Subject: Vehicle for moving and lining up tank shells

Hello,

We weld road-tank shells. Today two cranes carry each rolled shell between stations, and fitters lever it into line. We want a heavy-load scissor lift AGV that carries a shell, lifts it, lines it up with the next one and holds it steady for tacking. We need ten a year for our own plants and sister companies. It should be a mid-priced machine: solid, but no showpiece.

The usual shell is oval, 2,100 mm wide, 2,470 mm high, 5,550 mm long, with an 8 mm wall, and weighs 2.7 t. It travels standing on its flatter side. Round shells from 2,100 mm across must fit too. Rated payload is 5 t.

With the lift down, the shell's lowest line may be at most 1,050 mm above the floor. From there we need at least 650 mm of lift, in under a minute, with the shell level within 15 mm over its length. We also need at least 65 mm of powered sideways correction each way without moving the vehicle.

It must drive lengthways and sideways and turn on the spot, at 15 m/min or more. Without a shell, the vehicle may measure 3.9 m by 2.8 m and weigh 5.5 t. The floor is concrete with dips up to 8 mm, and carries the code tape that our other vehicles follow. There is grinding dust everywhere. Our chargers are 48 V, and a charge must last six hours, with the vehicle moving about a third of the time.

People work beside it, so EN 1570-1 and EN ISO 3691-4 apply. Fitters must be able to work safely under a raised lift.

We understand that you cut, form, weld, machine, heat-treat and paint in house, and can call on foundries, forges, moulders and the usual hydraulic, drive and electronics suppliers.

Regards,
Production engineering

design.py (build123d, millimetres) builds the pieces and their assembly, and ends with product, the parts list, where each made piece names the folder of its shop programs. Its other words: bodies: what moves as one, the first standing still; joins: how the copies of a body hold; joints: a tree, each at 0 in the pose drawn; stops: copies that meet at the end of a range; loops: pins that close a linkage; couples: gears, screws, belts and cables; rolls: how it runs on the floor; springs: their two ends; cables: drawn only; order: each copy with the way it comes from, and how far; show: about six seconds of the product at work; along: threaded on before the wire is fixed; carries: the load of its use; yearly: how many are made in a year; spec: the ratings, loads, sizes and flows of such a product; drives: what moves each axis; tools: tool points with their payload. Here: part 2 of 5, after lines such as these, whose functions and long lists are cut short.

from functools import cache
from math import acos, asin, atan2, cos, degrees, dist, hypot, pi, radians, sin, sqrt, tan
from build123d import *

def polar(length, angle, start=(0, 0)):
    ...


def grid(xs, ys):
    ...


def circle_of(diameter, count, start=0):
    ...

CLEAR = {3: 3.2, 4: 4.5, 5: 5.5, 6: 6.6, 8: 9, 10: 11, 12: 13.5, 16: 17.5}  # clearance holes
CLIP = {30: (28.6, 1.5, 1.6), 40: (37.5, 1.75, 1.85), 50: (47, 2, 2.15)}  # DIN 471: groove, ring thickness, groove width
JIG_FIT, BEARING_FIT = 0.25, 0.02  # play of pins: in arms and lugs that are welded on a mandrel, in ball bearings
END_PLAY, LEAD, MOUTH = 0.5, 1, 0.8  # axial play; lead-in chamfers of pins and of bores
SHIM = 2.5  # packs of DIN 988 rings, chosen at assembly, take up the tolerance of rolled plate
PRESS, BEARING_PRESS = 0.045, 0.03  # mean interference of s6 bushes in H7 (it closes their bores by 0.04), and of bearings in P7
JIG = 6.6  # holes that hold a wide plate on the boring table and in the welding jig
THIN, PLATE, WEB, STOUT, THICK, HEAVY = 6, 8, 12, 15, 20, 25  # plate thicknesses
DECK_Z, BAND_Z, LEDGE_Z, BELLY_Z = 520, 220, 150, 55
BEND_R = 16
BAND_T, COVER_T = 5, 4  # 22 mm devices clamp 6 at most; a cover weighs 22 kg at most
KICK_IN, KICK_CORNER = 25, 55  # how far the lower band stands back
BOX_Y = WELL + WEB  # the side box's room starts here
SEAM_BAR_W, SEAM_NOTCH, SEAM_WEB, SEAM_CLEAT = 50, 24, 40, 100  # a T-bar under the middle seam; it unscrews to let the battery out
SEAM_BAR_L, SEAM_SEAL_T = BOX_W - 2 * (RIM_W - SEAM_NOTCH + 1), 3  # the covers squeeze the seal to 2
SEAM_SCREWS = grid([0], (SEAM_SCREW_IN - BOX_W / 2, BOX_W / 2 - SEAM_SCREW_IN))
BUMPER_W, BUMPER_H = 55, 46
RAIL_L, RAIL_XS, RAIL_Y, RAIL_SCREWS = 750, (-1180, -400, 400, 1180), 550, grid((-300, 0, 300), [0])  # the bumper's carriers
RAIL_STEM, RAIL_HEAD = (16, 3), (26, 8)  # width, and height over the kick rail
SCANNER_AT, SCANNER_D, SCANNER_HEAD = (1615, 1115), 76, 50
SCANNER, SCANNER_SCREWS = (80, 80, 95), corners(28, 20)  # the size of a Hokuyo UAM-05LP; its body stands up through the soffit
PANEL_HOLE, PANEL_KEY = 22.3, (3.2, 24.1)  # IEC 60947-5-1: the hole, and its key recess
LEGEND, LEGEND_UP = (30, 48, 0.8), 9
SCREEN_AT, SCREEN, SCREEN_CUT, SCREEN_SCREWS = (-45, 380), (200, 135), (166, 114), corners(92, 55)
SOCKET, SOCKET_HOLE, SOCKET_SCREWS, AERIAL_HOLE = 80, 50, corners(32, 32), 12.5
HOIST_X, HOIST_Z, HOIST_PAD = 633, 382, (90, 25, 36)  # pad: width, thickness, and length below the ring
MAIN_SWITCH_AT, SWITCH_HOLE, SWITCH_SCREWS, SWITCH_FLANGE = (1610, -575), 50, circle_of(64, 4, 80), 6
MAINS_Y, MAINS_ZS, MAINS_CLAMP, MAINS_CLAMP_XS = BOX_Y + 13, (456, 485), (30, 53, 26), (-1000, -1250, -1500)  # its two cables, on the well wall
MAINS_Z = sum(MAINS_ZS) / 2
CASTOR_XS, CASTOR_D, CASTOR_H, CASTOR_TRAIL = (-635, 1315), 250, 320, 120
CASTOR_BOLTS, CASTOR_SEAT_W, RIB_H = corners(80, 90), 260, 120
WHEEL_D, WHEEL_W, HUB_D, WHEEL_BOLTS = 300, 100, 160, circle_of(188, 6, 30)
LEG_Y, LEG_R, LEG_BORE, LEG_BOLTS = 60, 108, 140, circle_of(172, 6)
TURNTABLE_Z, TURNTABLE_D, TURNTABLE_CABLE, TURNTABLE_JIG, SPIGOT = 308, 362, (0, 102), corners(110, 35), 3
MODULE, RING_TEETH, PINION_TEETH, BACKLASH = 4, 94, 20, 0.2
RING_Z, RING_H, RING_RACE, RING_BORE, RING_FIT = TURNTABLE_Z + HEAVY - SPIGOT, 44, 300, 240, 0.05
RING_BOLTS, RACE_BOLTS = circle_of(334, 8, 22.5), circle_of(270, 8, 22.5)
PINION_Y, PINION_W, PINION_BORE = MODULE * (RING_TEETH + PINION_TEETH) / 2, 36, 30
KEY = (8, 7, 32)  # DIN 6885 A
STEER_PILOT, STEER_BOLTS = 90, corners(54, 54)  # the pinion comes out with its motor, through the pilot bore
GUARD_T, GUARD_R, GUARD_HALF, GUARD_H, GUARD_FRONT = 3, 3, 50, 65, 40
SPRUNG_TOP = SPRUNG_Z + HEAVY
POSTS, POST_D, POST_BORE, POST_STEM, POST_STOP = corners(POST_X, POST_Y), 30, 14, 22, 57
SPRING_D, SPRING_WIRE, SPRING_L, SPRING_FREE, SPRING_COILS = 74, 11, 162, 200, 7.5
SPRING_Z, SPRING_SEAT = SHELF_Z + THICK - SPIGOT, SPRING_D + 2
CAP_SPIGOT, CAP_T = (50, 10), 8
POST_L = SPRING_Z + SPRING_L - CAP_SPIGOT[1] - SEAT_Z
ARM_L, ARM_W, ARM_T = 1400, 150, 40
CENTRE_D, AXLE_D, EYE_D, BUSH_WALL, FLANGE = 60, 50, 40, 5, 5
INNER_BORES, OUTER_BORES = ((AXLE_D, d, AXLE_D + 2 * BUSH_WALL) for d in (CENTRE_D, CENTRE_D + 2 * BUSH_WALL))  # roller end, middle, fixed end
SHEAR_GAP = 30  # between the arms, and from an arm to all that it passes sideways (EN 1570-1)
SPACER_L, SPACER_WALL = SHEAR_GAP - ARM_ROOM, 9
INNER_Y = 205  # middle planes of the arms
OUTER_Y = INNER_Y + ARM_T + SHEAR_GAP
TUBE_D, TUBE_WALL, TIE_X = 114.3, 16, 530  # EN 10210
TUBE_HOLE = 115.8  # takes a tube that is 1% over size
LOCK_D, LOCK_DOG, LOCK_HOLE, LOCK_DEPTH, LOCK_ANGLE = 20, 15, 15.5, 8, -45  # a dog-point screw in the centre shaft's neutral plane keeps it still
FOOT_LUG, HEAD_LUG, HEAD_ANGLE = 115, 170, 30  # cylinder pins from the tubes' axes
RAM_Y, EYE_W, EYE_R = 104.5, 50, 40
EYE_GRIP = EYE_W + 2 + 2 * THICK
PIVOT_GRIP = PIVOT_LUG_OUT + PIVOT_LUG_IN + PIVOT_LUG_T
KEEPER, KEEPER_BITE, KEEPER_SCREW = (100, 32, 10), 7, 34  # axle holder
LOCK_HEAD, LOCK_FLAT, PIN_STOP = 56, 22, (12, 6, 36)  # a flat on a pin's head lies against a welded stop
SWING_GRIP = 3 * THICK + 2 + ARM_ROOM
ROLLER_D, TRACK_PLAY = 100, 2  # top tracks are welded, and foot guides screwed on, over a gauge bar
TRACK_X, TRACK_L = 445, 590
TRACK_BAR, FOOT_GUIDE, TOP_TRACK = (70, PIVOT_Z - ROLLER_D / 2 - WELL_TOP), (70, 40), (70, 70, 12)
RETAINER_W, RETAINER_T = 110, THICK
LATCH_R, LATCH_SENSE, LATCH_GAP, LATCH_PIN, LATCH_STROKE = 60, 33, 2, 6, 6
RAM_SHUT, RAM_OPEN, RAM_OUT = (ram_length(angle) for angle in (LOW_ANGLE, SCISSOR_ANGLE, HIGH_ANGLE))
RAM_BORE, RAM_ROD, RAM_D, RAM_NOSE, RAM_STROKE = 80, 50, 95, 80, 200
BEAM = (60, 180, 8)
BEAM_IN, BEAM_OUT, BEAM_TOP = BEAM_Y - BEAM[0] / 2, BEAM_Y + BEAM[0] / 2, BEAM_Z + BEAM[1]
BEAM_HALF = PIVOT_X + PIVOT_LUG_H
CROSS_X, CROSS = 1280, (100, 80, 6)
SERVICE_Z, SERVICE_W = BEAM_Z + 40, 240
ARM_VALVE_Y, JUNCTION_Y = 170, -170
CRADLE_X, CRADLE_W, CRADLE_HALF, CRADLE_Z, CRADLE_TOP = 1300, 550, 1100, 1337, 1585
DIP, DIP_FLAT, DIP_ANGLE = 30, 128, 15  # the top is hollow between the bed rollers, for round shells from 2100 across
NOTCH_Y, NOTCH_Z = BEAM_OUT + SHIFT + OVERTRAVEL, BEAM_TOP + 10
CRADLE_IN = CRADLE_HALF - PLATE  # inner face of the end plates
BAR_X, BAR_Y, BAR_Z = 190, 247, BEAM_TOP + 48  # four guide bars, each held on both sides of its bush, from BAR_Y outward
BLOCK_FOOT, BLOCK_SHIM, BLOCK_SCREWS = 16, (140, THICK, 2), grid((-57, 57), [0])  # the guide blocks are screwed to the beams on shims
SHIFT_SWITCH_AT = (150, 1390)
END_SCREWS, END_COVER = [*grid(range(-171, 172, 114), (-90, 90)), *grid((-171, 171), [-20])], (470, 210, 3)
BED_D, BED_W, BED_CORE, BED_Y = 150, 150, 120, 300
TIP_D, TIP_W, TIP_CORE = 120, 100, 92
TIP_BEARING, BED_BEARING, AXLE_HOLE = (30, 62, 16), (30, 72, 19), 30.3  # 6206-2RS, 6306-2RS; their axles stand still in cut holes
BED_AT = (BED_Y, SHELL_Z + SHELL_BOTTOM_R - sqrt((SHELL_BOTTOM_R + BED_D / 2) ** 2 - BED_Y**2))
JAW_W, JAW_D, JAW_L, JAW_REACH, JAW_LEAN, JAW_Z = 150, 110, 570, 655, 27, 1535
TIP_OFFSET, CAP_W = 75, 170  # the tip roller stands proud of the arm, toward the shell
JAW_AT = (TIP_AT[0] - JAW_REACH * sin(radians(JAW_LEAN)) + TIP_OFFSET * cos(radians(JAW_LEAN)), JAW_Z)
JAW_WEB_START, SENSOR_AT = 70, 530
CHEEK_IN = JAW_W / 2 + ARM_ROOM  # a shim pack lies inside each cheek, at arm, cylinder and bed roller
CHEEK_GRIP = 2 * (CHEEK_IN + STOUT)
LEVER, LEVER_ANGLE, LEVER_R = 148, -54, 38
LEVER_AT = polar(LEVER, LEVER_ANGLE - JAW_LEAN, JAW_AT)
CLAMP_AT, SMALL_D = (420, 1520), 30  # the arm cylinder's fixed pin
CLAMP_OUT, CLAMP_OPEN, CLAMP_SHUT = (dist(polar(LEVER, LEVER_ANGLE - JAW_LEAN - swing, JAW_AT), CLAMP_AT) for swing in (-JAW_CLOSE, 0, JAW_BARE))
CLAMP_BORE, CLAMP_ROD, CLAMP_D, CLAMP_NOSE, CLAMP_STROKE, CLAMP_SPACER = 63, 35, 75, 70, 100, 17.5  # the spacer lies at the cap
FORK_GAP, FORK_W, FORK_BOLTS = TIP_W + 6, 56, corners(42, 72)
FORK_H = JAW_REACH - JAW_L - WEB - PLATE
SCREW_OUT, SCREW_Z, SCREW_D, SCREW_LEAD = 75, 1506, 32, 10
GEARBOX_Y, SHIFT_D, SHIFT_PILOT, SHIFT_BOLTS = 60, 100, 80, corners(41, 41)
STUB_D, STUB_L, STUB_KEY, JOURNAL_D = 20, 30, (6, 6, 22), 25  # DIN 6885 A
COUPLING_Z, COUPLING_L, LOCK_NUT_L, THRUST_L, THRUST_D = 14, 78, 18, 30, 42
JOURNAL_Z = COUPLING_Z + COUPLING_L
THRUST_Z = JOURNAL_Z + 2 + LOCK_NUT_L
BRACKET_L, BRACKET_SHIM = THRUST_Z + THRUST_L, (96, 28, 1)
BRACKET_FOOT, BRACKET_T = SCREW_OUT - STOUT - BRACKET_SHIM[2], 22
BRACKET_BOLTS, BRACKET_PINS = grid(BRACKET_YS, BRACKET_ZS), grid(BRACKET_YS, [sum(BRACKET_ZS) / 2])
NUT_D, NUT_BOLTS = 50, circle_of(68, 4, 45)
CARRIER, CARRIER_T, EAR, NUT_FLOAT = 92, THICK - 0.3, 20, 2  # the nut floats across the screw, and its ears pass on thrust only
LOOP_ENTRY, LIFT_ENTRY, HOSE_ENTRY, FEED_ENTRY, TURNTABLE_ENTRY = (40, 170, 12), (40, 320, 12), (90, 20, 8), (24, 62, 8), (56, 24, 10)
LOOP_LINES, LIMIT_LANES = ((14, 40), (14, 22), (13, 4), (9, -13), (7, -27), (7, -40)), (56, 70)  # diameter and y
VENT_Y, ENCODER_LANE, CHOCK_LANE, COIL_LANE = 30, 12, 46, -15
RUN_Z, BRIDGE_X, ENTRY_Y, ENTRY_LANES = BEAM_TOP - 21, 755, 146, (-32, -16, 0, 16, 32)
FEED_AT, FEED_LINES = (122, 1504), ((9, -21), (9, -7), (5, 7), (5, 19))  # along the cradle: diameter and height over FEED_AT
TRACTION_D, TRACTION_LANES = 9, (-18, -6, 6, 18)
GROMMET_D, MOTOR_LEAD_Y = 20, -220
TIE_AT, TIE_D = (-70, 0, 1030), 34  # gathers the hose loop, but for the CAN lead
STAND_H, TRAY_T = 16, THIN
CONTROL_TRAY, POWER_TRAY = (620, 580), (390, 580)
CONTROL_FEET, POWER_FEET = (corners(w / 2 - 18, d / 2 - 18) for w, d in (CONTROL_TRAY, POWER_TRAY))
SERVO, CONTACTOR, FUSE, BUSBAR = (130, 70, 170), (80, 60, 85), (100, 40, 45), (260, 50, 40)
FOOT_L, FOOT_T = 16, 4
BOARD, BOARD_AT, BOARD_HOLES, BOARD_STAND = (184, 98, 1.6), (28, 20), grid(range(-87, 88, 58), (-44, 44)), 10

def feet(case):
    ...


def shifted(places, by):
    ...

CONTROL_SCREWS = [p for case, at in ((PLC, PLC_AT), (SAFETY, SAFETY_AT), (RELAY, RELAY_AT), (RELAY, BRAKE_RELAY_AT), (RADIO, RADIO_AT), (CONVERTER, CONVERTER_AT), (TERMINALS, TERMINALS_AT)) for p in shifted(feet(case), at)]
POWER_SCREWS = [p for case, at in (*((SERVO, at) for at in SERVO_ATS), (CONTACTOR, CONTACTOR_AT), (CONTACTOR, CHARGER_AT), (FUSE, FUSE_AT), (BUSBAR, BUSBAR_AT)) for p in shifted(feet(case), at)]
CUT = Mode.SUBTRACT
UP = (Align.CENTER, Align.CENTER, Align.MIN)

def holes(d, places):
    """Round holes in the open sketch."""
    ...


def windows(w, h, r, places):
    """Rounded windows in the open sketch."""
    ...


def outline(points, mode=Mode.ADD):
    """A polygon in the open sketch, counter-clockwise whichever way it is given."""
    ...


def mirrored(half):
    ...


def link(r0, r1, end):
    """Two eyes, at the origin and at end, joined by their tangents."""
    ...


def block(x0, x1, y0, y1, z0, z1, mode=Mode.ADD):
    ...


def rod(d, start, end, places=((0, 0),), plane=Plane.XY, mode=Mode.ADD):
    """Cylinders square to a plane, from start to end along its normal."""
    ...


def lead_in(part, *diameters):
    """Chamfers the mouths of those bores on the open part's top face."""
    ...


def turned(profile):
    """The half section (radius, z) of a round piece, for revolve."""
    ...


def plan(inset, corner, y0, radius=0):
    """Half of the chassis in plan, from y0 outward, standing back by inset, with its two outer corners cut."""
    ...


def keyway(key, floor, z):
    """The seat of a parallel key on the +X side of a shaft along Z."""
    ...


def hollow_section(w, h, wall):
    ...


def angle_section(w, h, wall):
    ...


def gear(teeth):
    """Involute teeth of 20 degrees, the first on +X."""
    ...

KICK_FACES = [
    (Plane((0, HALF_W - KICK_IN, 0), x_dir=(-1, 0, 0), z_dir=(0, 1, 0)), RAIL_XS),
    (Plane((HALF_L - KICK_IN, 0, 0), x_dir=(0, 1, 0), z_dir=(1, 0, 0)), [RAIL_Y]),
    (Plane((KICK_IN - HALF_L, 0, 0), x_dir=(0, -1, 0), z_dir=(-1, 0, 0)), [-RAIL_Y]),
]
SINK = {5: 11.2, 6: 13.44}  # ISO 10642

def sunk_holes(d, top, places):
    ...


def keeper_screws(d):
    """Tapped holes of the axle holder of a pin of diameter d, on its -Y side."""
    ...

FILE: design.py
def make_wheel_leg():
    top = TURNTABLE_Z - WHEEL_D / 2
    with BuildPart() as part:
        with BuildSketch():
            outline(mirrored([(LEG_R, 0), (120, top)]))
            Circle(LEG_R)
            holes(LEG_BORE + 0.5, [(0, 0)])
            holes(CLEAR[12], LEG_BOLTS)
        extrude(amount=THICK / 2, both=True)
    return part.part


def make_gusset():
    with BuildPart() as part:
        with BuildSketch():
            outline([(12, 0), (60, 0), (60, 10), (10, 80), (0, 80), (0, 12)])
        extrude(amount=WEB / 2, both=True)
    return part.part


def make_spring_post():
    """Its shoulder is the upper stop of the spring shelf."""
    with BuildPart() as part:
        rod(POST_STEM, 0, POST_STOP)
        chamfer(part.edges().sort_by(Axis.Z)[0], MOUTH)
        rod(POST_D, POST_STOP, POST_L)
        rod(POST_BORE, 0, POST_L, mode=CUT)
    return part.part


def make_spring_cap():
    """An M12 screw draws it down onto the post, and so preloads the spring. It reaches its thread only while the drive unit hangs at full droop."""
    d, length = CAP_SPIGOT
    with BuildPart() as part:
        rod(d, 0, length)
        chamfer(part.edges().sort_by(Axis.Z)[0], LEAD)
        rod(SPRING_SEAT, length, length + CAP_T)
        rod(CLEAR[12], 0, length + CAP_T, mode=CUT)
    return part.part


def make_spring():
    with BuildPart() as part:
        rod(SPRING_D, 0, SPRING_L)
        rod(SPRING_D - 2 * SPRING_WIRE, 0, SPRING_L, mode=CUT)
    return part.part


KEYWAY_TO = PINION_BORE / 2 + 3.3  # DIN 6885


def make_pinion():
    with BuildPart() as part:
        with BuildSketch():
            add(gear(PINION_TEETH))
            holes(PINION_BORE, [(0, 0)])
            Rectangle(KEYWAY_TO, KEY[0], align=(Align.MIN, Align.CENTER), mode=CUT)
        extrude(amount=PINION_W)
    return part.part


GUARD_FLAT = GUARD_HALF - GUARD_R
GUARD_NOTCH = GUARD_FLAT - GUARD_T


def guard_floor():
    """The flat under the pinion, up to the bends; its front edge follows the turntable."""
    with BuildSketch() as flat:
        outline(mirrored([(GUARD_NOTCH, -GUARD_HALF - 10), (GUARD_NOTCH, -GUARD_FRONT), (GUARD_FLAT, -GUARD_FRONT), (GUARD_FLAT, GUARD_NOTCH), (GUARD_NOTCH, GUARD_NOTCH), (GUARD_NOTCH, GUARD_FLAT)]))
        holes(TURNTABLE_D + 10, [(0, -PINION_Y)])
    return flat.sketch


def make_pinion_guard():
    outside = GUARD_R + GUARD_T
    with BuildSketch() as flange:
        with Locations((GUARD_FLAT, outside)):
            Circle(outside)
            Circle(GUARD_R, mode=CUT)
            Rectangle(outside, outside, align=(Align.MIN, Align.MAX), mode=Mode.INTERSECT)
        with Locations((GUARD_HALF, outside)):
            Rectangle(GUARD_T, GUARD_H - outside, align=Align.MIN)
    with BuildPart() as part:
        extrude(guard_floor(), GUARD_T)
        for turn, start, end in ((0, GUARD_NOTCH, -GUARD_FRONT), (90, GUARD_NOTCH, -GUARD_NOTCH), (180, GUARD_FRONT, -GUARD_NOTCH)):
            extrude(Rot(0, 0, turn) * Pos(0, start, 0) * Rot(90, 0, 0) * flange.sketch, start - end)
    return part.part


# ---------------------------------------------------------------- scissors
def scissor_arm(bores):
    with BuildPart() as part:
        with BuildSketch():
            SlotCenterToCenter(ARM_L, ARM_W)
            for x, d in zip((-ARM_L / 2, 0, ARM_L / 2), bores):
                holes(d, [(x, 0)])
            holes(JIG, mirrored([(ARM_L / 2 + 55, 0)]))
        extrude(amount=ARM_T / 2, both=True)
        lead_in(part, *bores)
    return part.part


def make_outer_arm():
    return scissor_arm(OUTER_BORES)


def make_inner_arm():
    return scissor_arm(INNER_BORES)


def cross_tube(half):
    with BuildPart() as part:
        with BuildSketch():
            Circle(TUBE_D / 2)
            Circle(TUBE_D / 2 - TUBE_WALL, mode=CUT)
        extrude(amount=half, both=True)
    return part.part


def make_foot_tube():
    return cross_tube(OUTER_Y - ARM_T / 2)


def make_inner_tube():
    return cross_tube(INNER_Y - ARM_T / 2)


def make_centre_tube():
    with BuildPart() as part:
        add(make_inner_tube())
        rod(LOCK_D, 0, TUBE_D, plane=Plane.YZ, mode=CUT)
    return part.part


def cylinder_lug(reach):
    with BuildPart() as part:
        with BuildSketch():
            link(TUBE_D / 2 + 17, EYE_R, (reach, 0))
            holes(TUBE_HOLE, [((TUBE_D - TUBE_HOLE) / 2, 0)])  # it bears on the tube on the side of its pin
            holes(EYE_D, [(reach, 0)])
        extrude(amount=THICK / 2, both=True)
        lead_in(part, EYE_D)
    return part.part


def make_foot_lug():
    return cylinder_lug(FOOT_LUG)


def make_head_lug():
    return cylinder_lug(HEAD_LUG)


def shaft_profile(d, z0, z1):
    r = (d - JIG_FIT) / 2
    return [(0, z0), (r - LEAD, z0), (r, z0 + LEAD), (r, z1 - LEAD), (r - LEAD, z1), (0, z1)]


def clip_groove(d, z):
    """A DIN 471 groove from z upward."""
    root, _, width = CLIP[d]
    revolve(turned([(root / 2, z), (d, z), (d, z + width), (root / 2, z + width)]), Axis.Z, mode=CUT)


KEEPER_SLOT, KEEPER_END = KEEPER[2] + 0.5, 19


def keeper_slot(d, z):
    block(-d, d, -d, KEEPER_BITE - d / 2 + 0.3, z, z + KEEPER_SLOT, CUT)


def kept_pin(d, grip):
    """One axle holder, on z = 0, locates it and keeps it from turning; the other end is free."""
    with BuildPart() as part:
        revolve(turned(shaft_profile(d, -grip, KEEPER_END)), Axis.Z)
        keeper_slot(d, (KEEPER[2] - KEEPER_SLOT) / 2)
    return part.part


def make_centre_shaft():
    half, floor = OUTER_Y + ARM_T / 2 + CLIP_LAND, CENTRE_D / 2 - LOCK_DEPTH
    with BuildPart() as part:
        revolve(turned(shaft_profile(CENTRE_D, -half, half)), Axis.Z)
        rod(LOCK_HOLE, floor, CENTRE_D, plane=Plane.YZ, mode=CUT)
        with Locations(Plane.ZY.offset(-floor)):  # the drill's point
            Cone(LOCK_HOLE / 2, 0, 0.3 * LOCK_HOLE, align=UP, mode=CUT)
    return part.part


def make_pivot_pin():
    return kept_pin(AXLE_D, PIVOT_GRIP - SHIM)


def make_guide_bar():
    return kept_pin(AXLE_D, NOTCH_Y + STOUT - BAR_Y + 4)


def make_keeper():
    with BuildPart() as part:
        with BuildSketch():
            RectangleRounded(*KEEPER[:2], 4)
            holes(CLEAR[10], [(-KEEPER_SCREW, 0), (KEEPER_SCREW, 0)])
        extrude(amount=KEEPER[2])
    return part.part


FOOT_CLIP, TOP_CLIP = (y + 1.5 * ARM_T + SHEAR_GAP + END_PLAY for y in (OUTER_Y, INNER_Y))
CLIP_LAND = 8


def axle(clip):
    """A ground shaft with a circlip groove at each end."""
    with BuildPart() as part:
        revolve(turned(shaft_profile(AXLE_D, -clip - CLIP_LAND, clip + CLIP_LAND)), Axis.Z)
        clip_groove(AXLE_D, clip)
        clip_groove(AXLE_D, -clip - CLIP[AXLE_D][2])
    return part.part


def make_foot_axle():
    return axle(FOOT_CLIP)


def make_top_axle():
    return axle(TOP_CLIP)


PIN_HEAD, RELIEF = 6, 0.8


def headed_pin(d, grip, fit=JIG_FIT, locked=False):
    """A shim pack and a circlip hold it; a locked one has a flat on the -X side of its head."""
    r, tip, head = (d - fit) / 2, -grip - SHIM - CLIP_LAND, LOCK_HEAD / 2 if locked else d / 2 + 4
    with BuildPart() as part:
        revolve(turned([(0, tip), (r - LEAD, tip), (r, tip + LEAD), (r, 0), (head, 0), (head, PIN_HEAD), (0, PIN_HEAD)]), Axis.Z)
        clip_groove(d, -grip - SHIM - END_PLAY - CLIP[d][2])
        with Locations((0, 0, -RELIEF)):  # run-out for the grinding wheel
            Torus(r, RELIEF, mode=CUT)
        if locked:
            block(-d, -LOCK_FLAT, -d, d, 0, PIN_HEAD, CUT)
    return part.part


def make_cylinder_pin():
    return headed_pin(EYE_D, EYE_GRIP, locked=True)


def make_swing_pin():
    return headed_pin(EYE_D, SWING_GRIP, locked=True)


def make_pin_stop():
    with BuildPart() as part:
        with BuildSketch():
            Rectangle(*PIN_STOP[:2])
        extrude(amount=PIN_STOP[2] / 2, both=True)
    return part.part


def make_arm_pin():
    return headed_pin(EYE_D, CHEEK_GRIP)


def make_cheek_pin():
    return headed_pin(SMALL_D, CHEEK_GRIP)


def make_lever_pin():
    return headed_pin(SMALL_D, JAW_W)


def make_tip_axle():
    return headed_pin(SMALL_D, FORK_GAP + 2 * PLATE, BEARING_FIT)


def make_bed_axle():
    return headed_pin(SMALL_D, CHEEK_GRIP, BEARING_FIT)


def sleeve(outer, bore, length, edge):
    """A plain ring with its four edges broken."""
    with BuildPart() as part:
        rod(outer, 0, length)
        rod(bore, 0, length, mode=CUT)
        if edge:
            chamfer(part.edges().filter_by(GeomType.CIRCLE), edge)
    return part.part


def make_track_roller():
    return sleeve(ROLLER_D, AXLE_D + 2 * BUSH_WALL, ARM_T, LEAD)


def make_centre_spacer():
    return sleeve(CENTRE_D + 2 * SPACER_WALL, CENTRE_D, SPACER_L, MOUTH)


def make_axle_spacer():
    return sleeve(AXLE_D + 2 * SPACER_WALL, AXLE_D, SPACER_L, MOUTH)


# ---------------------------------------------------------------- upper frame
BEAM_TAPPED = [s * CRADLE_X + u * BAR_X + x for s in (-1, 1) for u in (-1, 1) for x, _ in BLOCK_SCREWS]


def make_side_beam():
    with BuildPart() as part:
        extrude(hollow_section(*BEAM), BEAM_HALF, both=True)
        rod(10, -BEAM[1] / 2, BEAM[2] - BEAM[1] / 2, grid([0], BEAM_TAPPED), Plane.XZ, CUT)
    return part.part


def make_frame_end():
    with BuildPart() as part:
        with BuildSketch():
            RectangleRounded(2 * BEAM_OUT, BEAM[1], 1.5 * BEAM[2])
        extrude(amount=STOUT)
    return part.part


def make_cross_member():
    with BuildPart() as part:
        extrude(hollow_section(*CROSS), BEAM_IN, both=True)
        rod(5, CROSS[1] / 2 - CROSS[2], CROSS[1] / 2, plane=Plane.XZ, mode=CUT)
    return part.part


def make_top_track():
    with BuildPart() as part:
        extrude(angle_section(*TOP_TRACK), TRACK_L / 2, both=True)
    return part.part


RETAINER_Y = BEAM_IN - TOP_TRACK[0] + RETAINER_W / 2


def make_retainer():
    """Closes the top track from below, welded to the beam along both edges of the lap. A scissor that hangs on it with 16 kN bends it to 125 MPa."""
    with BuildPart() as part:
        with BuildSketch():
            Rectangle(RETAINER_W, RETAINER_T)
        extrude(amount=TRACK_L / 2, both=True)
    return part.part


ARM_VALVE, JUNCTION = (150, 110, 70), (150, 110, 70)
SERVICE_SCREWS = [*shifted(feet(ARM_VALVE), (0, ARM_VALVE_Y)), *shifted(feet(JUNCTION), (0, JUNCTION_Y))]


def make_service_plate():
    with BuildPart() as part:  # carries the arms' valves and the junction box
        with BuildSketch():
            Rectangle(SERVICE_W, 2 * BEAM_IN)
            windows(*LOOP_ENTRY, [(0, 0)])
            holes(5, SERVICE_SCREWS)
        extrude(amount=PLATE)
    return part.part


def make_hose_bridge():
    with BuildPart() as part:
        with BuildSketch():
            outline(mirrored([(BEAM_IN, RUN_Z - 20), (BEAM_IN, BEAM_TOP)]))
            windows(*HOSE_ENTRY, grid((-ENTRY_Y, ENTRY_Y), [RUN_Z]))
        extrude(amount=THIN / 2, both=True)
    return part.part


BLOCK_SOLE = BEAM_TOP + BLOCK_SHIM[2] - BAR_Z
BLOCK_HOLE = CLEAR[10] + 1


def make_guide_block():
    half, shoulder = BLOCK_SHIM[0] / 2, BLOCK_SOLE + BLOCK_FOOT
    with BuildPart() as part:
        with BuildSketch():
            outline(mirrored([(half, BLOCK_SOLE), (half, shoulder), (46, shoulder), (46, 0)]))
            Circle(46)
            holes(AXLE_D + 2 * BUSH_WALL, [(0, 0)])
        extrude(amount=THICK / 2, both=True)
        lead_in(part, AXLE_D + 2 * BUSH_WALL)
        rod(BLOCK_HOLE, -shoulder, -BLOCK_SOLE, BLOCK_SCREWS, Plane.XZ, CUT)
    return part.part


def make_nut_fork():
    """One of two plates on the side beam; an ear of the nut carrier lies in its slot."""
    with BuildPart() as part:
        with BuildSketch():
            outline(mirrored([(BEAM[0] / 2, BEAM_TOP - SCREW_Z), (BEAM[0] / 2, EAR)]))
            windows(THICK, 3 * EAR, 3, [(0, EAR / 2)])
            outline(mirrored([(THICK / 2, EAR - 3), (THICK / 2 + 2, EAR)]), CUT)
        extrude(amount=STOUT / 2, both=True)
    return part.part


def make_nut_carrier():
    with BuildPart() as part:
        with BuildSketch() as plate:
            Rectangle(CARRIER, CARRIER)
            Rectangle(CARRIER + 2 * (NUT_FLOAT + STOUT), EAR)
            fillet(plate.vertices(), NUT_FLOAT)
            holes(NUT_D + 0.5, [(0, 0)])
            holes(8, NUT_BOLTS)
        extrude(amount=CARRIER_T / 2, both=True)
    return part.part


# ---------------------------------------------------------------- cradles
WALL_TOP, WALL_X = CRADLE_TOP - THIN, CRADLE_W / 2 - THIN
DIP_Y, DIP_SHIFT = DIP_FLAT + DIP / tan(radians(DIP_ANGLE)), THIN * tan(radians(DIP_ANGLE / 2))
UNDER_TOP = [(CRADLE_IN, WALL_TOP), (DIP_Y, WALL_TOP), (DIP_FLAT, WALL_TOP - DIP)]
OVER_TOP = [(CRADLE_IN, CRADLE_TOP), (DIP_Y - DIP_SHIFT, CRADLE_TOP), (DIP_FLAT - DIP_SHIFT, CRADLE_TOP - DIP)]
WALL_EDGE = [(NOTCH_Y, NOTCH_Z), (NOTCH_Y, CRADLE_Z), (CRADLE_IN, CRADLE_Z), *UNDER_TOP]


def top_section():
    """The bent top strip seen along X, with an inner radius of one thickness."""
    with BuildSketch() as section:
        outline([*mirrored(UNDER_TOP), *mirrored(OVER_TOP)[::-1]])
        for radius, bends in ((THIN, (UNDER_TOP[1], OVER_TOP[2])), (2 * THIN, (UNDER_TOP[2], OVER_TOP[1]))):
            fillet(section.vertices().filter_by(lambda v: any(dist((abs(v.X), v.Y), p) < 0.01 for p in bends)), radius)
    return section.sketch


def make_inner_wall():
    tongue = ENTRY_Y + HOSE_ENTRY[0] / 2 + 15  # holds the hoses
    with BuildPart() as part:
        with BuildSketch():
            outline(mirrored([(tongue, RUN_Z - 20), (tongue, NOTCH_Z), *WALL_EDGE]))
            add(top_section(), mode=CUT)
            windows(*HOSE_ENTRY, grid((-ENTRY_Y, ENTRY_Y), [RUN_Z]))
            holes(GROMMET_D, [(MOTOR_LEAD_Y, SCREW_Z)])
        extrude(amount=THIN / 2, both=True)
    return part.part


def make_outer_wall():
    with BuildPart() as part:
        with BuildSketch():
            outline(mirrored(WALL_EDGE))
            add(top_section(), mode=CUT)
            for d, (y, z) in ((54, JAW_AT), (44, CLAMP_AT), (44, LEVER_AT), (44, BED_AT)):  # the pins go in through these
                holes(d, [(-y, z), (y, z)])
        extrude(amount=THIN / 2, both=True)
    return part.part


def make_cheek():
    """The cradle's spine: two of them carry the arms, their cylinders and the bed rollers."""
    with BuildPart() as part:
        with BuildSketch():
            outline(mirrored([(CRADLE_IN, NOTCH_Z), *OVER_TOP]))
            for d, (y, z) in ((EYE_D, JAW_AT), (SMALL_D, CLAMP_AT), (AXLE_HOLE, BED_AT)):
                holes(d, [(-y, z), (y, z)])
            holes(JIG, mirrored([(CLAMP_AT[0] + 100, JAW_Z), (JAW_AT[0] + 100, JAW_Z)]))
        extrude(amount=STOUT / 2, both=True)
        lead_in(part, EYE_D, SMALL_D)
    return part.part


def make_bulkhead():
    cheek = CHEEK_IN + STOUT + 0.3
    with BuildPart() as part:
        with BuildSketch():
            outline(mirrored([(WALL_X, CRADLE_Z), (WALL_X, WALL_TOP), (cheek, WALL_TOP), (cheek, NOTCH_Z), (70, NOTCH_Z), (50, NOTCH_Z - 40)]))
            holes(AXLE_D, [(-BAR_X, BAR_Z), (BAR_X, BAR_Z)])
            holes(10, mirrored(shifted(keeper_screws(AXLE_D), (BAR_X, BAR_Z))))
            holes(12, mirrored([SHIFT_SWITCH_AT]))
            windows(*FEED_ENTRY, mirrored([FEED_AT]))
            holes(JIG, mirrored([(BAR_X, CRADLE_Z + 50)]))
        extrude(amount=STOUT / 2, both=True)
        lead_in(part, AXLE_D)
    return part.part


def channel_rib(top, bar):
    """Closes the channel between a cheek and a wall"""
    with BuildPart() as part:
        with BuildSketch():
            outline([(CHEEK_GRIP / 2, NOTCH_Z), (WALL_X, NOTCH_Z), (WALL_X, top), (CHEEK_GRIP / 2, top)])
            windows(*FEED_ENTRY, [FEED_AT])
            if bar:
                holes(AXLE_D, [(BAR_X, BAR_Z)])
        extrude(amount=STOUT / 2, both=True)
        if bar:
            lead_in(part, AXLE_D)
    return part.part


def make_bar_rib():
    """Holds a guide bar's inner end."""
    return channel_rib(WALL_TOP, True)


def make_motor_rib():
    """Carries the motor plate's moment on from the inner wall to the cheek."""
    return channel_rib(WALL_TOP - DIP, False)


TOP_STRIP_W = CRADLE_W / 2 - CHEEK_IN - STOUT


def make_cradle_top():
    with BuildPart() as part:
        extrude(top_section(), TOP_STRIP_W / 2, both=True)
    return part.part


CRADLE_MID = (CRADLE_TOP + CRADLE_Z) / 2


def make_cradle_end():
    with BuildPart() as part:
        with BuildSketch():
            Rectangle(CRADLE_W, CRADLE_TOP - CRADLE_Z)
            holes(AXLE_D + 14, grid((-BAR_X, BAR_X), [BAR_Z - CRADLE_MID]))  # the guide bars go in here
            holes(8, END_SCREWS)
        extrude(amount=PLATE)
    return part.part


def make_end_cover():
    with BuildPart() as part:
        with BuildSketch():
            RectangleRounded(*END_COVER[:2], 10)
            holes(CLEAR[8], END_SCREWS)
        extrude(amount=END_COVER[2])
    return part.part

def make_motor_plate():
    """The pad on the inner wall that takes the screw's bracket; y runs along the screw, from the motor rib to the bar rib."""
    with BuildPart() as part:
        with BuildSketch():
            outline(mirrored([(BRACKET_SHIM[0] / 2, 0), (BRACKET_SHIM[0] / 2, BAR_Y - GEARBOX_Y)]))
            holes(10, BRACKET_BOLTS)
            holes(8, BRACKET_PINS)
        extrude(amount=STOUT)
    return part.part


LEVER_PIN = polar(LEVER, LEVER_ANGLE)


def make_arm_side():
    with BuildPart() as part:
        with BuildSketch():
            link(JAW_D / 2, LEVER_R, LEVER_PIN)
            Rectangle(JAW_D, JAW_L, align=(Align.CENTER, Align.MIN))
            holes(EYE_D + 2 * BUSH_WALL, [(0, 0)])
            holes(SMALL_D, [LEVER_PIN])
            holes(JIG, [polar(LEVER / 2, LEVER_ANGLE), (0, 42)])
        extrude(amount=STOUT / 2, both=True)
        lead_in(part, EYE_D + 2 * BUSH_WALL, SMALL_D)
    return part.part


def arm_web(sensor):
    with BuildPart() as part:
        with BuildSketch():
            with Locations((0, JAW_WEB_START)):
                Rectangle(JAW_W - 2 * STOUT, JAW_L - JAW_WEB_START, align=(Align.CENTER, Align.MIN))
            if sensor:
                holes(8, [(0, SENSOR_AT)])
        extrude(amount=PLATE)
    return part.part


def make_arm_face():
    return arm_web(True)


def make_arm_back():
    return arm_web(False)


def arm_top(thickness, hole):
    with BuildPart() as part:
        with BuildSketch():
            RectangleRounded(JAW_D, CAP_W, 4)
            holes(hole, FORK_BOLTS)
        extrude(amount=thickness)
    return part.part


def make_arm_cap():
    return arm_top(WEB, 8)


def make_fork_base():
    return arm_top(PLATE, CLEAR[8])


def make_fork_cheek():
    with BuildPart() as part:
        with BuildSketch():
            foot = TIP_OFFSET - JAW_D / 2 + 5
            outline([polar(FORK_W / 2, 200), (foot, -FORK_H), (foot + JAW_D - 10, -FORK_H), (foot + JAW_D - 10, 10 - FORK_H), polar(FORK_W / 2, 45)])
            Circle(FORK_W / 2)
            holes(AXLE_HOLE, [(0, 0)])
        extrude(amount=PLATE / 2, both=True)
    return part.part


CORE_SHOULDER = 4


def roller_core(d, width, bearing):
    """Steel core with a bearing seat at each end."""
    _, seat, depth = bearing
    with BuildPart() as part:
        rod(d, -width / 2, width / 2)
        rod(seat - 2 * CORE_SHOULDER, -width / 2, width / 2, mode=CUT)
        rod(seat - BEARING_PRESS, width / 2 - depth, width / 2, mode=CUT)
        rod(seat - BEARING_PRESS, -width / 2, depth - width / 2, mode=CUT)
        rims = part.edges().filter_by(GeomType.CIRCLE).group_by(Axis.Z)
        chamfer(rims[0] + rims[-1], LEAD)
    return part.part


def make_tip_core():
    return roller_core(TIP_CORE, TIP_W, TIP_BEARING)


def make_bed_core():
    return roller_core(BED_CORE, BED_W, BED_BEARING)


SPACER_D, BED_SPACER, TIP_SPACER = 40, CHEEK_IN - SHIM - BED_W / 2 - END_PLAY, (FORK_GAP - TIP_W) / 2 - END_PLAY


# ---------------------------------------------------------------- electrics made here
def tray(size, stands, tapped):
    with BuildPart() as part:
        with BuildSketch():
            RectangleRounded(*size, 10)
            holes(CLEAR[8], stands)
            for d, places in tapped:
                holes(d, places)
        extrude(amount=TRAY_T)
    return part.part


def make_control_tray():
    return tray(CONTROL_TRAY, CONTROL_FEET, [(5, CONTROL_SCREWS), (3, shifted(BOARD_HOLES, BOARD_AT))])


def make_power_tray():
    return tray(POWER_TRAY, POWER_FEET, [(5, POWER_SCREWS)])


def make_valve_board():
    with BuildPart() as part:
        with BuildSketch():
            Rectangle(*BOARD[:2])
            holes(CLEAR[3], BOARD_HOLES)
        extrude(amount=BOARD[2])
    return part.part


# ---------------------------------------------------------------- bought: fasteners, bushes, bearings
def hex_socket(across, top, depth):
    with BuildSketch(Plane.XY.offset(top)) as key:
        RegularPolygon(across / 2, 6, major_radius=False)
    extrude(key.sketch, -depth, mode=CUT)


@cache
def make_cap_screw(d, length):
    """ISO 4762"""
    head, key = {3: (5.5, 2.5), 4: (7, 3), 5: (8.5, 4), 6: (10, 5), 8: (13, 6), 10: (16, 8), 12: (18, 10), 16: (24, 14)}[d]
    with BuildPart() as part:
        rod(d, -length, 0)
        rod(head, 0, d)
        hex_socket(key, d, 0.55 * d)
    return part.part


def make_button_screw(length):
    """ISO 7380 M8"""
    with BuildPart() as part:
        revolve(turned([(0, -length), (4, -length), (4, 0), (7, 0), (7, 0.7), (5.6, 2.8), (3.2, 4.4), (0, 4.4)]), Axis.Z)
        hex_socket(5, 4.4, 2.6)
    return part.part


def make_sunk_screw(d, length):
    """ISO 10642"""
    with BuildPart() as part:
        revolve(turned([(0, -length), (d / 2, -length), (d / 2, (d - SINK[d]) / 2), (SINK[d] / 2, 0), (0, 0)]), Axis.Z)
        hex_socket(d - 2, 0, 0.4 * d)
    return part.part


LOCK_L = 40


def make_lock_screw():
    """ISO 4028; its dog point stands on z = 0."""
    with BuildPart() as part:
        rod(LOCK_DOG, 0, LOCK_D / 2)
        rod(LOCK_D, LOCK_D / 2, LOCK_L)
        hex_socket(10, LOCK_L, 8)
    return part.part


def make_plunger_body():
    with BuildPart() as part:
        with BuildSketch():
            RegularPolygon(7, 6, major_radius=False)
        extrude(amount=6)
        rod(12, -WEB, 0)
        rod(LATCH_PIN + 0.1, -WEB, 6, mode=CUT)
        rod(LATCH_PIN + 2.1, -8, LATCH_STROKE - 5, mode=CUT)
    return part.part


def make_plunger_pin():
    with BuildPart() as part:
        rod(25, 16, 26)
        fillet(part.edges().filter_by(GeomType.CIRCLE), 3)
        rod(13, 6.2, 16)
        rod(LATCH_PIN, -WEB - LATCH_STROKE, 16)
        chamfer(part.edges().sort_by(Axis.Z)[0], 0.5)
        rod(LATCH_PIN + 2, -8, -5)
    return part.part


@cache
def make_shim(d):
    return sleeve({30: 42, 40: 50, 50: 62, 60: 75}[d], d, SHIM, 0)


@cache
def make_circlip(d):
    root, thickness, _ = CLIP[d]
    with BuildPart() as part:
        with BuildSketch():
            Circle(d / 2 + 4)
            holes(root, [(0, 0)])
            Rectangle(d, 3, align=(Align.MIN, Align.CENTER), mode=CUT)
        extrude(amount=thickness)
    return part.part


@cache
def make_flanged_bush(d, length):
    """Graphite-plugged, so it needs no grease; the flange stands on z = 0 and is the joint's thrust washer."""
    with BuildPart() as part:
        rod(d + 2 * BUSH_WALL + PRESS, -length, 0)
        rod(d + 4 * BUSH_WALL + 4, 0, FLANGE)
        rod(d, -length, FLANGE, mode=CUT)
    return part.part


def make_bearing_inner(bearing):
    return sleeve(41, bearing[0], bearing[2], 0)


def make_bearing_outer(bearing):
    return sleeve(bearing[1], 41.1, bearing[2], 0.3)


def make_tyre(d, core, width):
    with BuildPart() as part:
        rod(d, -width / 2, width / 2)
        fillet(part.edges().filter_by(GeomType.CIRCLE), 10)
        rod(core + 0.2, -width / 2, width / 2, mode=CUT)
    return part.part


def make_key(key):
    with BuildPart() as part:
        with BuildSketch(Plane.YZ):
            SlotOverall(key[2], key[0], rotation=90)
        extrude(amount=key[1])
    return part.part


# ---------------------------------------------------------------- bought: running gear
def make_castor_plate():
    with BuildPart() as part:
        with BuildSketch(Plane.XY.offset(-20)):
            RectangleRounded(210, 230, 16)
            holes(16, CASTOR_BOLTS)
        extrude(amount=20)
        rod(190, -28, -20)
        rod(150, -48, -28)
        rod(170, -56, -48)
    return part.part


def make_castor_fork():
    axle_at = (-CASTOR_TRAIL, CASTOR_D / 2 - CASTOR_H)
    with BuildPart() as part:
        rod(200, -62, -28.1)
        block(-100, 50, -116, 116, -62, -47.9)
        for y in (-104, 116):
            with BuildSketch(Plane.XZ.offset(-y)):
                outline([(-100, -62), (50, -62), polar(34, -45, axle_at), polar(34, 160, axle_at)])
                with Locations(axle_at):
                    Circle(35)
            extrude(amount=12)
        rod(40, -124, 124, [axle_at], Plane.XZ)
        rod(150.1, -48, -28, mode=CUT)
        rod(172, -62, -47.9, mode=CUT)
    return part.part


def make_castor_wheels():
    r = CASTOR_D / 2
    half = [(20.05, 103.8), (40, 103.8), (40, 70), (r - 30, 70), (r - 30, 100), (r - 5, 100), (r, 95), (r, 15), (r - 5, 10), (40, 10)]
    with BuildPart() as part:
        revolve(turned([*half, *((x, -z) for x, z in reversed(half))]), Axis.Z)
    return part.part


def make_slewing_gear():
    with BuildPart() as part:
        with BuildSketch():
            add(gear(RING_TEETH))
            holes(RING_RACE + RING_FIT, [(0, 0)])
            holes(12, RING_BOLTS)
        extrude(amount=RING_H - 6)
        rod(RING_RACE + 12.1, 15.95, 28.05, mode=CUT)
    return part.part


def make_slewing_race():
    with BuildPart() as part:
        rod(RING_RACE - RING_FIT, 6, RING_H)
        rod(RING_RACE + 12, 16, 28)
        rod(RING_BORE, 6, RING_H, mode=CUT)
        rod(12, 6, RING_H, RACE_BOLTS, mode=CUT)
    return part.part


STEER_SOCKET = (-170, -40, 50)


def make_steering_motor():
    """Right-angle planetary gearbox, motor and encoder, along -X; z = 0 is its flange."""
    with BuildPart() as part:
        block(-65, 65, -65, 65, 0, 12)
        block(-45, 45, -45, 45, 12, 90)
        rod(STEER_PILOT, -12, 0)
        rod(72, -135, -45, [(0, 50)], Plane.YZ)
        block(-275, -135, -40, 40, 10, 90)
        rod(70, -300, -275, [(0, 50)], Plane.YZ)
        rod(CLEAR[8], 0, 12, STEER_BOLTS, mode=CUT)
        rod(40.1, -12, 50, mode=CUT)
    return part.part


PINION_Z = RING_Z + 1
KEY_X = PINION_BORE / 2 - 4


def make_steering_shaft():
    """z = 0 is the pinion's lower face."""
    with BuildPart() as part:
        rod(PINION_BORE - 0.02, 0.5, PINION_W)
        rod(40, PINION_W, SPRUNG_TOP - PINION_Z + 49.9)
        rod(10, 0, 26, mode=CUT)
        keyway(KEY, KEY_X, PINION_W / 2)
    return part.part


TERMINAL_R = 62


def make_traction_motor():
    """Spindle, flange, first gear stage, terminals, motor, brake and encoder along +Z; z = 0 is the wheel's middle plane."""
    with BuildPart() as part:
        rod(110, -40, LEG_Y - 16)
        rod(200, LEG_Y - 16, LEG_Y)
        rod(LEG_BORE, LEG_Y, 86)
        rod(110, 86, 118)
        block(-30, 30, 0, TERMINAL_R, 86, 118)
        rod(130, 118, 245)
        rod(120, 245, 284)
        block(-8, 8, 0, 68, 256, 272)  # the brake's hand release
        block(-8, 8, 63, 68, 256, 304)
        rod(90, 284, 310)
        rod(12, LEG_Y - 16, LEG_Y, LEG_BOLTS, mode=CUT)
    return part.part


def make_traction_hub():
    with BuildPart() as part:
        rod(HUB_D, -62, LEG_Y - 16.1)
        rod(212, 10, 28)
        rod(110.1, -40.1, LEG_Y, mode=CUT)
        rod(12, 10, 28, WHEEL_BOLTS, mode=CUT)
    return part.part


def make_drive_wheel():
    r, w = WHEEL_D / 2, WHEEL_W / 2
    half = [(HUB_D / 2 + 0.05, 10), (112, 10), (114, w), (r - 6, w), (r, w - 6)]
    with BuildPart() as part:
        revolve(turned([*half, *((x, -z) for x, z in reversed(half))]), Axis.Z)
        rod(CLEAR[12], -10, 10, WHEEL_BOLTS, mode=CUT)
    return part.part


# ---------------------------------------------------------------- bought: cylinders and the side-shift drive
BORE_START, PISTON = 75, 50


def barrel(d, bore, rod_d, shut, travel, stroke, nose, pin, eye_r, eye_w):
    """Along +X from its pin; the piston stops on the gland, and the spare stroke lies at the cap."""
    end = shut - nose
    with BuildPart() as part:
        rod(2 * eye_r, -eye_w / 2, eye_w / 2)
        block(0, BORE_START - 20, -0.7 * eye_r, 0.7 * eye_r, -min(eye_w, 50) / 2, min(eye_w, 50) / 2)
        rod(d, BORE_START - 20, end, plane=Plane.YZ)
        rod(d + 6, end - 40, end - 4, plane=Plane.YZ)
        rod(bore + 0.1, BORE_START + travel - stroke, BORE_START + PISTON + travel, plane=Plane.YZ, mode=CUT)
        rod(rod_d + 0.1, BORE_START, end, plane=Plane.YZ, mode=CUT)
        rod(pin, -eye_w / 2, eye_w / 2, mode=CUT)
    return part.part


def piston_rod(bore, rod_d, shut, pin, eye_r, eye_w):
    """Along -X from its pin."""
    with BuildPart() as part:
        rod(2 * eye_r, -eye_w / 2, eye_w / 2)
        rod(rod_d - 0.02, BORE_START - shut, -0.5 * eye_r, plane=Plane.YZ)
        rod(bore, BORE_START - shut, BORE_START + PISTON - shut, plane=Plane.YZ)
        rod(pin, -eye_w / 2, eye_w / 2, mode=CUT)
    return part.part


RAM_PORT, RAM_VENT = (150, -RAM_D / 2 - 18, 0), (BORE_START + PISTON + RAM_OUT - RAM_SHUT + 10, RAM_D / 2 + 22, 0)
RAM_COIL, COIL_D, EYE_BORE = (115, RAM_PORT[1], 42), 30, EYE_D + 2 * BUSH_WALL
CLAMP_PORTS, ELBOW = grid((111, 231), [-52]), 11


def make_lift_barrel():
    with BuildPart() as part:
        add(barrel(RAM_D, RAM_BORE, RAM_ROD, RAM_SHUT, RAM_OUT - RAM_SHUT, RAM_STROKE, RAM_NOSE, EYE_BORE, EYE_R, EYE_W))
        block(80, RAM_PORT[0], RAM_PORT[1] - 16, -RAM_BORE / 2 - 2, -20, 20)  # holding and burst valve, G3/8
        rod(COIL_D, 20, 62, [RAM_COIL[:2]])  # the solenoid that opens it for lowering
        block(RAM_VENT[0] - 13, RAM_VENT[0] + 13, RAM_BORE / 2 + 2, RAM_VENT[1], -13, 13)
    return part.part


def make_lift_rod():
    return piston_rod(RAM_BORE, RAM_ROD, RAM_SHUT, EYE_BORE, EYE_R, EYE_W)


def make_arm_barrel():
    with BuildPart() as part:
        add(barrel(CLAMP_D, CLAMP_BORE, CLAMP_ROD, CLAMP_SHUT, CLAMP_OUT - CLAMP_SHUT, CLAMP_STROKE - CLAMP_SPACER, CLAMP_NOSE, SMALL_D, 24, 2 * (CHEEK_IN - SHIM - END_PLAY)))
        for x, y in CLAMP_PORTS:  # G1/4 elbows
            block(x - ELBOW, x + ELBOW, y - ELBOW, -CLAMP_BORE / 2 - 2, -ELBOW, ELBOW)
    return part.part


def make_arm_rod():
    return piston_rod(CLAMP_BORE, CLAMP_ROD, CLAMP_SHUT, SMALL_D, 26, JAW_W - 2 * STOUT - 1)


def make_shift_gearbox():
    """z = 0 is its flange, and the output points to +Z."""
    with BuildPart() as part:
        with BuildSketch():
            RectangleRounded(SHIFT_D, SHIFT_D, 6)
            holes(CLEAR[8], SHIFT_BOLTS)
        extrude(amount=-WEB)
        rod(SHIFT_D - 4, -130, -WEB)
        rod(SHIFT_PILOT, 0, 8)
        rod(35.1, -60, 8, mode=CUT)
    return part.part


SHIFT_MOTOR_L, MOTOR_SOCKET = 400, 66


def make_shift_motor():
    with BuildPart() as part:
        rod(SHIFT_D, -300, -130)
        rod(SHIFT_D - 6, -350, -300)  # brake
        rod(SHIFT_D, -SHIFT_MOTOR_L, -350)  # encoder and drive
        rod(18, 40, MOTOR_SOCKET, [(0, MOTOR_LEAD_Y - GEARBOX_Y)], Plane.YZ)
    return part.part


STUB_KEY_X, STUB_KEY_ZS = STUB_D / 2 - 3.5, (COUPLING_Z + STUB_L / 2, JOURNAL_Z - STUB_L / 2)


def make_shift_output():
    with BuildPart() as part:
        rod(35, -59.9, COUPLING_Z)
        rod(STUB_D - BEARING_FIT, COUPLING_Z, COUPLING_Z + STUB_L)
        keyway(STUB_KEY, STUB_KEY_X, STUB_KEY_ZS[0])
    return part.part


def make_coupling():
    with BuildPart() as part:
        rod(52, 0, COUPLING_L)  # spider
        rod(55, 0, STUB_L)
        rod(55, COUPLING_L - STUB_L, COUPLING_L)
        rod(STUB_D, 0, COUPLING_L, mode=CUT)
        block(0, STUB_D / 2 + 2.8, -STUB_KEY[0] / 2, STUB_KEY[0] / 2, 0, COUPLING_L, CUT)
    return part.part


def make_screw_bracket():
    """Foot, gearbox flange and bearing housing in one, bored in line."""
    half, face = SHIFT_D / 2, BRACKET_FOOT - BRACKET_T
    with BuildPart() as part:
        block(face, BRACKET_FOOT, -half, half, 0, BRACKET_L)
        block(-half, face, -half, half, 0, 16)
        block(0, face, -40, 40, THRUST_Z + 1, BRACKET_L)
        rod(80, THRUST_Z + 1, BRACKET_L)
        rod(SHIFT_PILOT + 0.04, 0, 16, mode=CUT)
        rod(THRUST_D + 0.1, THRUST_Z, BRACKET_L, mode=CUT)
        rod(THRUST_D + 8.1, THRUST_Z + 7.95, BRACKET_L - 7.95, mode=CUT)
        rod(8, 0, 16, SHIFT_BOLTS, mode=CUT)
        rod(CLEAR[10], face, BRACKET_FOOT, BRACKET_BOLTS, Plane.YZ, CUT)
        rod(8, face, BRACKET_FOOT, BRACKET_PINS, Plane.YZ, CUT)
    return part.part


def make_thrust_rings():
    with BuildPart() as part:
        rod(THRUST_D, THRUST_Z, BRACKET_L)
        rod(THRUST_D + 8, THRUST_Z + 8, BRACKET_L - 8)
        rod(JOURNAL_D, THRUST_Z, BRACKET_L, mode=CUT)
    return part.part


def make_lock_nut():
    with BuildPart() as part:
        with BuildSketch():
            Circle(21.5)
            Rectangle(35, 35, mode=Mode.INTERSECT)
            holes(JOURNAL_D, [(0, 0)])
        extrude(amount=LOCK_NUT_L)
    return part.part


def make_flat_shim(size, screws):
    with BuildPart() as part:
        with BuildSketch():
            Rectangle(*size[:2])
            holes(CLEAR[10], screws)
        extrude(amount=size[2])
    return part.part


def make_ball_screw():
    with BuildPart() as part:
        rod(STUB_D - BEARING_FIT, JOURNAL_Z - STUB_L, JOURNAL_Z)
        rod(JOURNAL_D, JOURNAL_Z, BRACKET_L)
        rod(SCREW_D - 0.1, BRACKET_L, NOTCH_Y + 5 - GEARBOX_Y)
        keyway(STUB_KEY, STUB_KEY_X, STUB_KEY_ZS[1])
    return part.part


def make_ball_nut():
    with BuildPart() as part:
        rod(NUT_D, -60, 0)
        rod(84, 0, 14)
        rod(SCREW_D, -60, 14, mode=CUT)
        rod(CLEAR[8], 0, 14, NUT_BOLTS, mode=CUT)
    return part.part


# ---------------------------------------------------------------- bought: fittings
def make_bumper():
    """Rubber contact edge; its lips snap over the rails, so that it pulls off from outside. z = 0 is its underside."""
    with BuildPart() as part:
        extrude(plan(KICK_IN - BUMPER_W, KICK_CORNER + BUMPER_W * (2 - sqrt(2)), 1, BEND_R + PLATE + BUMPER_W), BUMPER_H)
        fillet([e for e in part.edges() if e.center().Y > 2 and abs(e.center().Z - BUMPER_H / 2) > 1], BUMPER_H / 2 - 3)
        extrude(plan(KICK_IN, KICK_CORNER, 0, BEND_R + PLATE), BUMPER_H, mode=CUT)
        for face, places in KICK_FACES:
            with BuildSketch(face.offset(RAIL_STEM[1])) as slot:
                with Locations((0, BUMPER_H / 2)):
                    Rectangle(2 * abs(places[0]) + RAIL_L + 4, RAIL_HEAD[0])
            extrude(slot.sketch, RAIL_HEAD[1] - RAIL_STEM[1], mode=CUT)
            with BuildSketch(face) as lips:
                with Locations((0, BUMPER_H / 2)):
                    Rectangle(2 * abs(places[0]) + RAIL_L + 4, RAIL_STEM[0])
            extrude(lips.sketch, RAIL_STEM[1], mode=CUT)
    return part.part


def make_seam_seal():
    with BuildPart() as part:
        with BuildSketch():
            Rectangle(SEAM_BAR_W - 10, SEAM_BAR_L)
            holes(8, SEAM_SCREWS)
        extrude(amount=SEAM_SEAL_T)
    return part.part


def make_mains_clamp():
    """DIN 3015-3, for two cables of 14"""
    with BuildPart() as part:
        Box(*MAINS_CLAMP, align=UP)
        rod(14, -MAINS_CLAMP[0], MAINS_CLAMP[0], [(z - MAINS_Z, MAINS_Y - BOX_Y) for z in MAINS_ZS], Plane.YZ, CUT)
        rod(CLEAR[8], 0, MAINS_CLAMP[2], mode=CUT)
    return part.part


def make_bumper_rail():
    with BuildPart() as part:
        for (width, top), bottom in ((RAIL_STEM, 0), (RAIL_HEAD, RAIL_STEM[1])):
            block(-RAIL_L / 2, RAIL_L / 2, -width / 2, width / 2, bottom, top)
        sunk_holes(6, RAIL_HEAD[1], RAIL_SCREWS)
    return part.part


@cache
def make_grommet(window, plate, lines=()):
    """A rubber edge for a window or hole in a plate; with lines (d, x, y) it is a split entry that grips each of them"""
    with BuildPart() as part:
        lip = 1.5 if len(window) == 1 else 4
        for grow, half, mode in ((lip, plate / 2 + 2, Mode.ADD), (lip, plate / 2, CUT), (0, plate / 2, Mode.ADD), *[(-2, plate, CUT)] * (not lines)):
            with BuildSketch():
                if len(window) == 1:
                    Circle(window[0] / 2 + grow)
                else:
                    RectangleRounded(window[0] + 2 * grow, window[1] + 2 * grow, window[2] + grow)
            extrude(amount=half, both=True, mode=mode)
        for d, x, y in lines:
            rod(d, -plate, plate, [(x, y)], mode=CUT)
    return part.part


LOOP_HOLES = (*((d, 0, y) for d, y in LOOP_LINES), *((5, 0, s * y) for s in (-1, 1) for y in LIMIT_LANES))
LIFT_HOLES = (*((d, 0, y) for s in (-1, 1) for d, y in ((14, s * RAM_Y), (10, s * VENT_Y), (5, s * RAM_Y + COIL_LANE), (5, s * RAM_Y - COIL_LANE), (5, s * CHOCK_LANE))), (5, 0, ENCODER_LANE))
HOSE_HOLES = tuple((10, x, 0) for x in ENTRY_LANES)
FEED_HOLES = tuple((d, 0, z) for d, z in FEED_LINES)
TRACTION_HOLES = tuple((TRACTION_D, x, 0) for x in TRACTION_LANES)


def make_hoist_ring():
    """Swivel load ring with its link hanging; the M24 stud points to -Z."""
    with BuildPart() as part:
        with BuildLine(Plane.XY.offset(34)) as path:
            FilletPolyline((-31, 22), (31, 22), (31, -132), (-31, -132), radius=26, close=True)
        wire = path.wires()[0]
        with BuildSketch(Plane(wire @ 0, z_dir=wire % 0)):
            Circle(7.5)
        sweep(path=wire)
        rod(24, -BAND_T - HOIST_PAD[1], 0)
        rod(58, 0, 20)
        rod(44, 20, 46)
        hex_socket(17, 46, 10)
    return part.part


def panel_device(head_d, head_h, edge, neck=0, thread=22):
    """A head on the panel's face, and a threaded barrel with its terminals behind."""
    with BuildPart() as part:
        rod(head_d, neck, neck + head_h)
        fillet(part.edges().filter_by(GeomType.CIRCLE).sort_by(Axis.Z)[-1], edge)
        if neck:
            rod(29, 0, neck)
        rod(thread, -26, 0)
        rod(thread - 3, -45, -26)
    return part.part


def make_corner_lamp():
    return panel_device(56, 26, 20)


def make_stop_button():
    return panel_device(40, 12, 7, 12)


def make_pilot_lamp():
    return panel_device(29, 13, 8)


def make_push_button():
    return panel_device(22, 4, 1.5, 9)


def make_buzzer():
    with BuildPart() as part:
        add(panel_device(54, 14, 4))
        rod(4, 11, 14, [(0, 0), *circle_of(24, 8)], mode=CUT)
    return part.part


def make_main_switch():
    """The battery's isolator, with a padlock hole in its handle; its two terminals lie inside the insulating shroud below."""
    with BuildPart() as part:
        rod(76, 0, SWITCH_FLANGE)
        rod(SWITCH_HOLE - 1, MAINS_ZS[0] - 14 - DECK_Z, 12)
        rod(CLEAR[5], 0, SWITCH_FLANGE, SWITCH_SCREWS, mode=CUT)
        with BuildSketch(Plane.XY.offset(12)):
            SlotOverall(96, 20, rotation=35)
            holes(8, [polar(38, 35)])
        extrude(amount=16)
    return part.part


def make_legend_plate():
    with BuildPart() as part:
        with BuildSketch():
            with Locations((0, LEGEND_UP)):
                RectangleRounded(*LEGEND[:2], 3)
            holes(PANEL_HOLE, [(0, 0)])
        extrude(amount=LEGEND[2])
    return part.part


def make_cable_tie():
    with BuildPart() as part:
        rod(TIE_D + 3, -4, 4)
        block(-TIE_D / 2 - 8, -TIE_D / 2, -5, 5, -6, 6)
        block(-TIE_D / 2 - 22, -TIE_D / 2, -0.75, 0.75, -4, 4)
        rod(TIE_D, -6, 6, mode=CUT)
    return part.part


def make_aerial():
    with BuildPart() as part:
        add(panel_device(16, 28, 5, thread=12))
        rod(12, -142, 0, [(0, 19)], Plane.XZ)
    return part.part


@cache
def make_panel_nut(d):
    with BuildPart() as part:
        with BuildSketch():
            RegularPolygon(d / 2 + 3, 6, major_radius=False)
            holes(d, [(0, 0)])
        extrude(amount=7)
    return part.part


DISPLAY = (154, 94)


def make_screen_case():
    with BuildPart() as part:
        with BuildSketch():
            RectangleRounded(*SCREEN, 6)
        extrude(amount=9)
        with BuildSketch():
            RectangleRounded(SCREEN_CUT[0] - 1, SCREEN_CUT[1] - 1, 4)
        extrude(amount=-40)
        block(-DISPLAY[0] / 2, DISPLAY[0] / 2, -DISPLAY[1] / 2, DISPLAY[1] / 2, 6, 9, CUT)
        rod(4, 0, 7.5, SCREEN_SCREWS, mode=CUT)
    return part.part


def make_screen_glass():
    with BuildPart() as part:
        block(-DISPLAY[0] / 2, DISPLAY[0] / 2, -DISPLAY[1] / 2, DISPLAY[1] / 2, 6, 8)
    return part.part


def make_charge_socket():
    with BuildPart() as part:
        with BuildSketch():
            RectangleRounded(SOCKET, SOCKET, 6)
            holes(CLEAR[5], SOCKET_SCREWS)
        extrude(amount=6)
        rod(66, 6, 20)  # flap
        block(-16, 16, 28, 40, 6, 22)
        rod(SOCKET_HOLE - 1, -55, 0)
    return part.part


def make_scanner():
    """Head down; z = 0 is its mounting face."""
    width, depth, height = SCANNER
    r, neck = SCANNER_D / 2, SCANNER_HEAD - height
    with BuildPart() as part:
        with BuildSketch():
            RectangleRounded(width, depth, 8)
        extrude(amount=neck)
        revolve(turned([(0, neck), (r, neck), (r, neck - 6), (r - 3, neck - 8), (r - 9, 4 - height), (r - 12, -height), (0, -height)]), Axis.Z)
        rod(5, -10, 0, SCANNER_SCREWS, mode=CUT)
    return part.part


SENSOR_L = 55


def make_proximity_switch(plate):
    with BuildPart() as part:
        rod(12, 1 - plate, SENSOR_L - plate)
        with BuildSketch():
            RegularPolygon(8.5, 6, major_radius=False)
        extrude(amount=4)
    return part.part


def make_load_sensor():
    with BuildPart() as part:
        rod(8, -PLATE, 0)
        with BuildSketch():
            RegularPolygon(13.5, 6, major_radius=False)
        extrude(amount=12)
        rod(15, 12, 24)
    return part.part


# ---------------------------------------------------------------- bought: power and control
def footed(case):
    """A case on a base with a screw foot at each end, in the open part."""
    length, width, height = case
    block(-length / 2, length / 2, -width / 2, width / 2, 0, height)
    block(-length / 2 - FOOT_L, length / 2 + FOOT_L, -15, 15, 0, FOOT_T)
    rod(CLEAR[5], 0, FOOT_T, feet(case), mode=CUT)


def make_controller(case):
    """A case with a row of plug-in terminals along each long edge."""
    length, width, height = case
    with BuildPart() as part:
        footed(case)
        for y in (-width / 2, width / 2 - 14):
            block(6 - length / 2, length / 2 - 6, y, y + 14, height - 10, height, CUT)
            block(12 - length / 2, length / 2 - 12, y + 2, y + 12, height - 10, height)
    return part.part


def make_servo_drive():
    length, width, height = SERVO
    with BuildPart() as part:
        footed(SERVO)
        for i in range(7):  # cooling fins
            block(10 + 16 * i - length / 2, 20 + 16 * i - length / 2, width / 2 - 20, width / 2, 10, height, CUT)
    return part.part


STUD_H = 16
